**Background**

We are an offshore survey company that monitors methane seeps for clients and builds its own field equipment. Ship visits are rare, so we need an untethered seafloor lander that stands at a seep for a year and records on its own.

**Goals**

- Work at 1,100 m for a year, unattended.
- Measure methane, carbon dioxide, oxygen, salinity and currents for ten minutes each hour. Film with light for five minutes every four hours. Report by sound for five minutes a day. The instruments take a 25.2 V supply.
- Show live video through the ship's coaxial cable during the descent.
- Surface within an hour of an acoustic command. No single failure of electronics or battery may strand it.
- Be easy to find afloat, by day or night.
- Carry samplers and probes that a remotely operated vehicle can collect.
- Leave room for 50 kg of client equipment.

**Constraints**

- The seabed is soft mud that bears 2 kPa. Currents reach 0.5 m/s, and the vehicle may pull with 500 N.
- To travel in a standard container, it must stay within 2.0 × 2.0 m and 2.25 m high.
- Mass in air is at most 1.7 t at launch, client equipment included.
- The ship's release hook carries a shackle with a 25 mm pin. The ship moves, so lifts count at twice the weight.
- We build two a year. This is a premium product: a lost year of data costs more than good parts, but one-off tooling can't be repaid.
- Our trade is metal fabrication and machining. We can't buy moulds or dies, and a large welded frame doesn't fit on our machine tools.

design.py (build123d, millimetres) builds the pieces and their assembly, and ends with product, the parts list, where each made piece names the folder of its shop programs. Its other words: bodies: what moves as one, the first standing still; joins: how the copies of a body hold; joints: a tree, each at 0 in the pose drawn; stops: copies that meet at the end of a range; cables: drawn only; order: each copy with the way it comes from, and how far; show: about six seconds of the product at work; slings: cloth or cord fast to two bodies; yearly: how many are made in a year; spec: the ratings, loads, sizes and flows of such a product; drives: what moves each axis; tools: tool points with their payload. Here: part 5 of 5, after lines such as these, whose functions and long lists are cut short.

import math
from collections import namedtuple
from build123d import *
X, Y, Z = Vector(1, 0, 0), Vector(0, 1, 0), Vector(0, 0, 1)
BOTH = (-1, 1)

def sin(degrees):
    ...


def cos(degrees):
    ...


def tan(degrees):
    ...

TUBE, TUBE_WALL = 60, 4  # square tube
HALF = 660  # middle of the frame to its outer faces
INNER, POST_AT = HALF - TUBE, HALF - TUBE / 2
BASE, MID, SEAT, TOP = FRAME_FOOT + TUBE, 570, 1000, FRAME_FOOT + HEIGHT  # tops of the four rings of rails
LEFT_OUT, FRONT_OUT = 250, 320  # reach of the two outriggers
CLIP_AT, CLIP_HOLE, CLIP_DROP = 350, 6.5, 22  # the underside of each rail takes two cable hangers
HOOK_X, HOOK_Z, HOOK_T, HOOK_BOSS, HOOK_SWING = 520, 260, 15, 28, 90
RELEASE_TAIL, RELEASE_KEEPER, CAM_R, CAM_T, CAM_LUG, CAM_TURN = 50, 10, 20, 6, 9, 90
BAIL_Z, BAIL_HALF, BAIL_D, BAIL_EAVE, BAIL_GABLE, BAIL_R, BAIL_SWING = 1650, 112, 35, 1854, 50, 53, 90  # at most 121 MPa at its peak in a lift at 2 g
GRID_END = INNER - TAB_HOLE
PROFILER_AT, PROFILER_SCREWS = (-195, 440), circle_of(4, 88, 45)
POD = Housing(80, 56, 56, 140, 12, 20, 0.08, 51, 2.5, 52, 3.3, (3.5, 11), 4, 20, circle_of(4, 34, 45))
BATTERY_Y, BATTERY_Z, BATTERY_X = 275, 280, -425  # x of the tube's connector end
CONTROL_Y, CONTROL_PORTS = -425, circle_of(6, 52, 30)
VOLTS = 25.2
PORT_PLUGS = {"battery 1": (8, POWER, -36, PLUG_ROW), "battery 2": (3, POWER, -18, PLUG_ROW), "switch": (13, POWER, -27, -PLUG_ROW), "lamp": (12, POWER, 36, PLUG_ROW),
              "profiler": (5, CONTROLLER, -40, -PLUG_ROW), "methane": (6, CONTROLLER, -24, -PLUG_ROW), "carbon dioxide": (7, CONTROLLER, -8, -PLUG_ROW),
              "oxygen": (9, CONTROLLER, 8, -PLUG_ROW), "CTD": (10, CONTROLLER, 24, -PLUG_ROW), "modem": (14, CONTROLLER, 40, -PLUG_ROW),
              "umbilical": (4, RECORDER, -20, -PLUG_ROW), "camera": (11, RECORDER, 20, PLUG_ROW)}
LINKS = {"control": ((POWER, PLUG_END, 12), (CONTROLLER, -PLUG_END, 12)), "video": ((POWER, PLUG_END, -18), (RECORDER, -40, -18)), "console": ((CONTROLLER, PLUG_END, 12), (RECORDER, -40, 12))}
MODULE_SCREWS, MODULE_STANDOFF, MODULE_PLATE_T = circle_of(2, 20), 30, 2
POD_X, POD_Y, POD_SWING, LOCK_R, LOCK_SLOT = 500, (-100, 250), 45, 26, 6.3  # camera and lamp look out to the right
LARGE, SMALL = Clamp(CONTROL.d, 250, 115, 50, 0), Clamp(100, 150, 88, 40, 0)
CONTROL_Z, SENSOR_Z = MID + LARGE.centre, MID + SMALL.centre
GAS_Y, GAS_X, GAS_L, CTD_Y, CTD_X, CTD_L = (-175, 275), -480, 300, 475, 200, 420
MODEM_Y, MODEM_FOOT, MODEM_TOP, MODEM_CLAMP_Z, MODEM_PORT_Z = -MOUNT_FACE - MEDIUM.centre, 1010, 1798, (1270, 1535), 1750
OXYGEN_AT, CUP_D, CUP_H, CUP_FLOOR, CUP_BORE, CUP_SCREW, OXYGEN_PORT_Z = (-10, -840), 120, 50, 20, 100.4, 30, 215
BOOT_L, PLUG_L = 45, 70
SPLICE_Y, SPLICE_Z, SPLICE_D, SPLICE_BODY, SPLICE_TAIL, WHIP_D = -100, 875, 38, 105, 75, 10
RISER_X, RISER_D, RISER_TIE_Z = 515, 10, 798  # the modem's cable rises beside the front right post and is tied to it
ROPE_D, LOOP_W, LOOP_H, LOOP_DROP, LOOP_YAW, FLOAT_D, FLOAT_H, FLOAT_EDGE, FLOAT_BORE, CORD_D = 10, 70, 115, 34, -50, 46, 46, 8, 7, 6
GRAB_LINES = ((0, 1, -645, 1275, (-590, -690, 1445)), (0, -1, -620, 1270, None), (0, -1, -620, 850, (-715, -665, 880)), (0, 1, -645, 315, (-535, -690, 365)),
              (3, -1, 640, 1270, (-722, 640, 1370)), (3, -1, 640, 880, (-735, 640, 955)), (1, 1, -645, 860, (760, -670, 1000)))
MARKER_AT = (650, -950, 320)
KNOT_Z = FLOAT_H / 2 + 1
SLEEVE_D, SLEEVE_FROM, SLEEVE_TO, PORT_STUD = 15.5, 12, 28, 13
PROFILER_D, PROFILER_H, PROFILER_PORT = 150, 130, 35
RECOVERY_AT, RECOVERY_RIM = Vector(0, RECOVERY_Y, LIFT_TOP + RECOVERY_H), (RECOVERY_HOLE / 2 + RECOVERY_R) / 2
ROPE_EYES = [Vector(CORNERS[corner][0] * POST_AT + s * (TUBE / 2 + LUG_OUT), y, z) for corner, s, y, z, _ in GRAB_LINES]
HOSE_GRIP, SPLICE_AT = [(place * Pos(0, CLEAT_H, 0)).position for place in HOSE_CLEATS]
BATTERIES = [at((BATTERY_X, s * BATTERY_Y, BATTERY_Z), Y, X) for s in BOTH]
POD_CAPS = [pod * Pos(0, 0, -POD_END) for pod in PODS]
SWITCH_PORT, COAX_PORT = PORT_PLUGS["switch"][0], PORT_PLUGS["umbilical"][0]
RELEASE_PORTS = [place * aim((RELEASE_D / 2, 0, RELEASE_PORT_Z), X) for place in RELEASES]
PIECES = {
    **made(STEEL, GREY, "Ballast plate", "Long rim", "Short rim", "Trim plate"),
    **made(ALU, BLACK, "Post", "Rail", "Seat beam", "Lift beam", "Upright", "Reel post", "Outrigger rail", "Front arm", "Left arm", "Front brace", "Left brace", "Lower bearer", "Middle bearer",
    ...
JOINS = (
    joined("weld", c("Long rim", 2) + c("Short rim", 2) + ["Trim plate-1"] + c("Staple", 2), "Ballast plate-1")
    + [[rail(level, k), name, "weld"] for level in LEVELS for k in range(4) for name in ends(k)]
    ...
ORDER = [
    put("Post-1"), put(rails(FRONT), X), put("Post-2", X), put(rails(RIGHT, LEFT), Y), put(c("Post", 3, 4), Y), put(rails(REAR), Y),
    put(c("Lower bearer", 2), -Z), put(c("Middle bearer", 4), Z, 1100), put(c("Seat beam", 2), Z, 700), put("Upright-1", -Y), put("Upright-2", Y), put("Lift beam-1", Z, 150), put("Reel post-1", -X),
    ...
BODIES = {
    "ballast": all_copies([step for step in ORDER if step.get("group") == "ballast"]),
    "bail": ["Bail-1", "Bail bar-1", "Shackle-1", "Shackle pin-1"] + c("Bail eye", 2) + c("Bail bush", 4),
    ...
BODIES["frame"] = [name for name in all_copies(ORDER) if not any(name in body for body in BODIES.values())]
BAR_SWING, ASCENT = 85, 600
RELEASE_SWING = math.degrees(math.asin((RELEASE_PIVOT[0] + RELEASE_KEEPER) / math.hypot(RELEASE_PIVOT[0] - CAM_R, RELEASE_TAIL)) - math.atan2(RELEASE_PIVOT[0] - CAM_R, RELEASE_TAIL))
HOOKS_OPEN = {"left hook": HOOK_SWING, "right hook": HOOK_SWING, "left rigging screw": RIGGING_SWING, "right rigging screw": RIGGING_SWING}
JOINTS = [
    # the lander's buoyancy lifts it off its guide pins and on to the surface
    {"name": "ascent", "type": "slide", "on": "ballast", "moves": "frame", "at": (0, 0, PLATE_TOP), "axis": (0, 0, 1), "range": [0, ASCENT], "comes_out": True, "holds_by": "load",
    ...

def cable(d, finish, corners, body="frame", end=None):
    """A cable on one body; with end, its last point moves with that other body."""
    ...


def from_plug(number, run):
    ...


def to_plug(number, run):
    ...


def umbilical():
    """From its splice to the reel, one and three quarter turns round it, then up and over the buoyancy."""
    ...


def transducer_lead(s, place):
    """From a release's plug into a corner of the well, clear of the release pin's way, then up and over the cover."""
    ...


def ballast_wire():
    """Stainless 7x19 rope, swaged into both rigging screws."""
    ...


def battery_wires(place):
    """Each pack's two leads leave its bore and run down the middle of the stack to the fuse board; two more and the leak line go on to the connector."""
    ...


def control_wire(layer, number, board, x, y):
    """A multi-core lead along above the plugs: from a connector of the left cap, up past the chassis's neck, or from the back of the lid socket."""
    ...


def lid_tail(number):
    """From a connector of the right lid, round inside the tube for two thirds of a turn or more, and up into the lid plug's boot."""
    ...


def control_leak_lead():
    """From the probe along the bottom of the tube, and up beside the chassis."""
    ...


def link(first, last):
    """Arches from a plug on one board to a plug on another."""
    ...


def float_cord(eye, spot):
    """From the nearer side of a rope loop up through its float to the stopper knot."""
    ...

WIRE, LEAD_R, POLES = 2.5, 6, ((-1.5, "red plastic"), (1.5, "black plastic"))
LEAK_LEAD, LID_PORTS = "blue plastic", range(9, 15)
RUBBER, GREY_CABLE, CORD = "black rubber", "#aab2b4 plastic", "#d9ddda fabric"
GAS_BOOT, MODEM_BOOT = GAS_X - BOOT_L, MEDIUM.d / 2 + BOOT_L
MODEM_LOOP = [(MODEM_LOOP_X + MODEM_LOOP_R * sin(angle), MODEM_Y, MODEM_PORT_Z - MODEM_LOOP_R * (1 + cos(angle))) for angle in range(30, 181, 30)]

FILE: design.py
# Supply. Eight packs of 25.2 V, each behind its own blocking diode and a 3 A fuse, feed two 10 mm cables, each through a slow 5 A fuse on its fuse board.
#   The cables join on the power board through diodes, so that neither battery feeds a fault in the other's cable; a third core brings each housing's leak probe.
#   The shorting plug is the main switch and stops every load below.
#   5 V, on a 0.5 A fuse of its own ahead of the main fuse: the controller, whose 3.3 V regulator feeds processor, memories and serial ports. Its clock has a coin cell.
#   Main bus 25.2 V, slow 5 A fuse; each rail has a switch and a fast fuse:
#     Video rail, 0.3 A, fuse 1 A: recorder and camera (camera cable); the recorder's modem drives the umbilical through the coaxial port, the whip and the splice.
#     Lamp rail, 0.5 A, fuse 1 A: lamp (lamp cable, from the power board).
#     Sensor rail, 0.7 A, fuse 2 A: CTD, methane, carbon dioxide and oxygen sensors and the profiler, each with its own cable, switch, 0.75 A fuse and fault-protected RS-485 transceiver on the controller.
#     Acoustic rail, 1.7 A while it sends, fuse 2.5 A: modem (modem cable with RS-232, from the controller).
#   Each release has its own cell, motor driver, latch and switch, and one lead to its own transducer. Beacons, flasher, probes and loggers have their own cells and take no cable.
CABLES = [
    ballast_wire(), umbilical(),
    *[cable(10, RUBBER, from_plug(number, 70) + [(-540, -300, 770 + s * 7), (-572, s * 22, 770 + s * 7), (-572, s * 22, 455), (-570, s * BATTERY_Y, 400)] + to_plug(battery, 50)) for number, battery, s in ((8, 1, -1), (3, 2, 1))],
    cable(8, RUBBER, from_plug(7, 190) + [(-570, GAS_Y[0], SENSOR_Z), (GAS_BOOT, GAS_Y[0], SENSOR_Z)]),
    cable(8, "#3f56a0 plastic", from_plug(6, 130) + [(-500, -330, 735), (-500, 130, 735), (-565, 170, 700), (-565, GAS_Y[1], SENSOR_Z), (GAS_BOOT, GAS_Y[1], SENSOR_Z)]),
    cable(8, GREY_CABLE, from_plug(5, 90) + [(-470, -380, 850), (-520, 490, 850), (-668, 490, 880), (-668, 490, TOP + PROFILER_PORT), (-450, PROFILER_AT[1], TOP + PROFILER_PORT),
                                             (PROFILER_AT[0] - PROFILER_D / 2 - BOOT_L, PROFILER_AT[1], TOP + PROFILER_PORT)]),
    cable(8, RUBBER, from_plug(11, 80) + [(440, -300, 830), (240, -280, 830), (230, POD_Y[0], 760)] + to_plug(15, 50), end="camera"),
    cable(8, RUBBER, from_plug(12, 60) + [(400, -240, 870), (240, 90, 870), (230, POD_Y[1], 760)] + to_plug(16, 50), end="lamp"),
    cable(8, "#3f56a0 plastic", from_plug(10, 120) + [(430, -260, 900), (300, CTD_Y, 900), (300, CTD_Y, SENSOR_Z), (CTD_X + BOOT_L, CTD_Y, SENSOR_Z)]),
    cable(RISER_D, GREY_CABLE, from_plug(14, 110) + [(RISER_X, -POST_AT, 600), *[(x, -POST_AT, SEAT - TUBE - CLIP_DROP) for x in (RISER_X, CLIP_AT - 60)], (70, -690, 900), (70, -680, 1020),
                                                     (60, -625, 1110), (60, -625, 1400), (142, -690, 1460), (142, -700, 1580), *MODEM_LOOP, (MODEM_BOOT, MODEM_Y, MODEM_PORT_Z)]),
    cable(10, GREY_CABLE, from_plug(9, 110) + [(GRID_END, -GRID_END, 690), (GRID_END, -GRID_END, 140), (470, -660, 140), (110, -660, 140), (OXYGEN_AT[0], -660, OXYGEN_PORT_Z),
                                               (OXYGEN_AT[0], OXYGEN_AT[1] + SMALL.d / 2 + BOOT_L, OXYGEN_PORT_Z)]),
    *[wire for place in BATTERIES for wire in battery_wires(place)],
    *[control_wire(k % 6, *plug) for k, plug in enumerate(PORT_PLUGS.values())], *[lid_tail(number) for number in LID_PORTS], *[link(*plugs) for plugs in LINKS.values()], control_leak_lead(),
    *[cable(WIRE, finish, [(cap * Pos(x, 0, z)).position for z in (PORT_STUD - POD.flange, POD.spigot + MODULE_STANDOFF)], body) for cap, body in zip(POD_CAPS, ("camera", "lamp")) for x, finish in POLES],
    *[float_cord(eye, Vector(line[4])) for eye, line in zip(ROPE_EYES, GRAB_LINES) if line[4]],
    cable(WHIP_D, GREY_CABLE, from_plug(COAX_PORT, 130) + [(-610, CONTROL_Y, 815), SPLICE_AT - Y * (SPLICE_TAIL + 40), SPLICE_AT - Y * SPLICE_TAIL]),
    *[transducer_lead(s, place) for s, place in zip(BOTH, RELEASE_PORTS)],
    cable(CORD_D, CORD, [(*MARKER_AT[:2], BASE + MARKER_AT[1] + HALF + FRONT_OUT), Vector(MARKER_AT) + Z * KNOT_Z]),
]

product = {
    "name": "Long-term deep-sea observation lander",
    "yearly": 2,
    "pieces": PIECES,
    "bodies": BODIES,
    "joins": JOINS,
    "joints": JOINTS,
    "stops": [{"joint": "bail", "at": -BAIL_SWING, "between": ["Bail-1", "Bail stop-3"]}, {"joint": "bail", "at": BAIL_SWING, "between": ["Bail-1", "Bail stop-2"]},
              *[{"joint": f"{name} release", "at": angle, "between": [f"Release hook-{n}", f"Release body-{n}"]} for n, name in enumerate(("front", "rear"), 1) for angle in (0, RELEASE_SWING)],
              *[{"joint": f"{name} hook", "at": angle, "between": [f"Ballast hook-{n}", f"Staple-{n}"]} for n, name in enumerate(("left", "right"), 1) for angle in (0, HOOK_SWING)]],
    # a 12 W geared motor, of which 6.3 W reach the cam, against its friction: 44 N m under the release's rated load, 4 N m under the wire's
    "drives": [{"joint": f"{name} latch", "by": [f"Release body-{n}", f"Release cam-{n}"], "rated": 45, "peak": 60, "speed": 8} for n, name in enumerate(("front", "rear"), 1)],
    "tools": [{"on": "Deck panel-4", "at": (350, 350, MID), "payload_kg": 50}],
    "slings": [["Lifting strap-1", "frame", "bail"]],
    "cables": CABLES,
    "order": ORDER,
    "show": [{"move": {"camera pan": -30, "camera tilt": 30, "lamp pan": -40, "lamp tilt": 30}, "seconds": 1}, {"light": True, "seconds": 0.5},
             {"move": {"camera pan": 0, "camera tilt": 0, "lamp pan": 0, "lamp tilt": 0, "bail": -60}, "seconds": 1},
             {"move": {"front latch": CAM_TURN}, "seconds": 0.7}, {"move": {"front release": RELEASE_SWING}, "seconds": 0.3}, {"move": {"bar drop": BAR_SWING}, "seconds": 0.5},
             {"move": HOOKS_OPEN, "seconds": 0.6}, {"move": {"ascent": ASCENT, "bail": 0}, "seconds": 2}],
    # the load is a lift from a moving ship: lander, ballast and payload at 2 g; on the recovery eye it leads 30 degrees out of the eye's plane
    "spec": {"grams": 1410000, "size": [1708, 1680, 2020], "volts": VOLTS, "ip": 68,
             "loads": [{"on": "Bail-1", "newtons": 29000, "way": (0, 0, 1), "at": (0, 0, BAIL_EAVE + BAIL_HALF / tan(BAIL_GABLE) - BAIL_R * (1 / sin(BAIL_GABLE) - 1))},
                       {"on": "Recovery eye-1", "newtons": 29000, "way": (sin(30), 0, cos(30)), "at": tuple(RECOVERY_AT + Z * RECOVERY_RIM)}]},
}
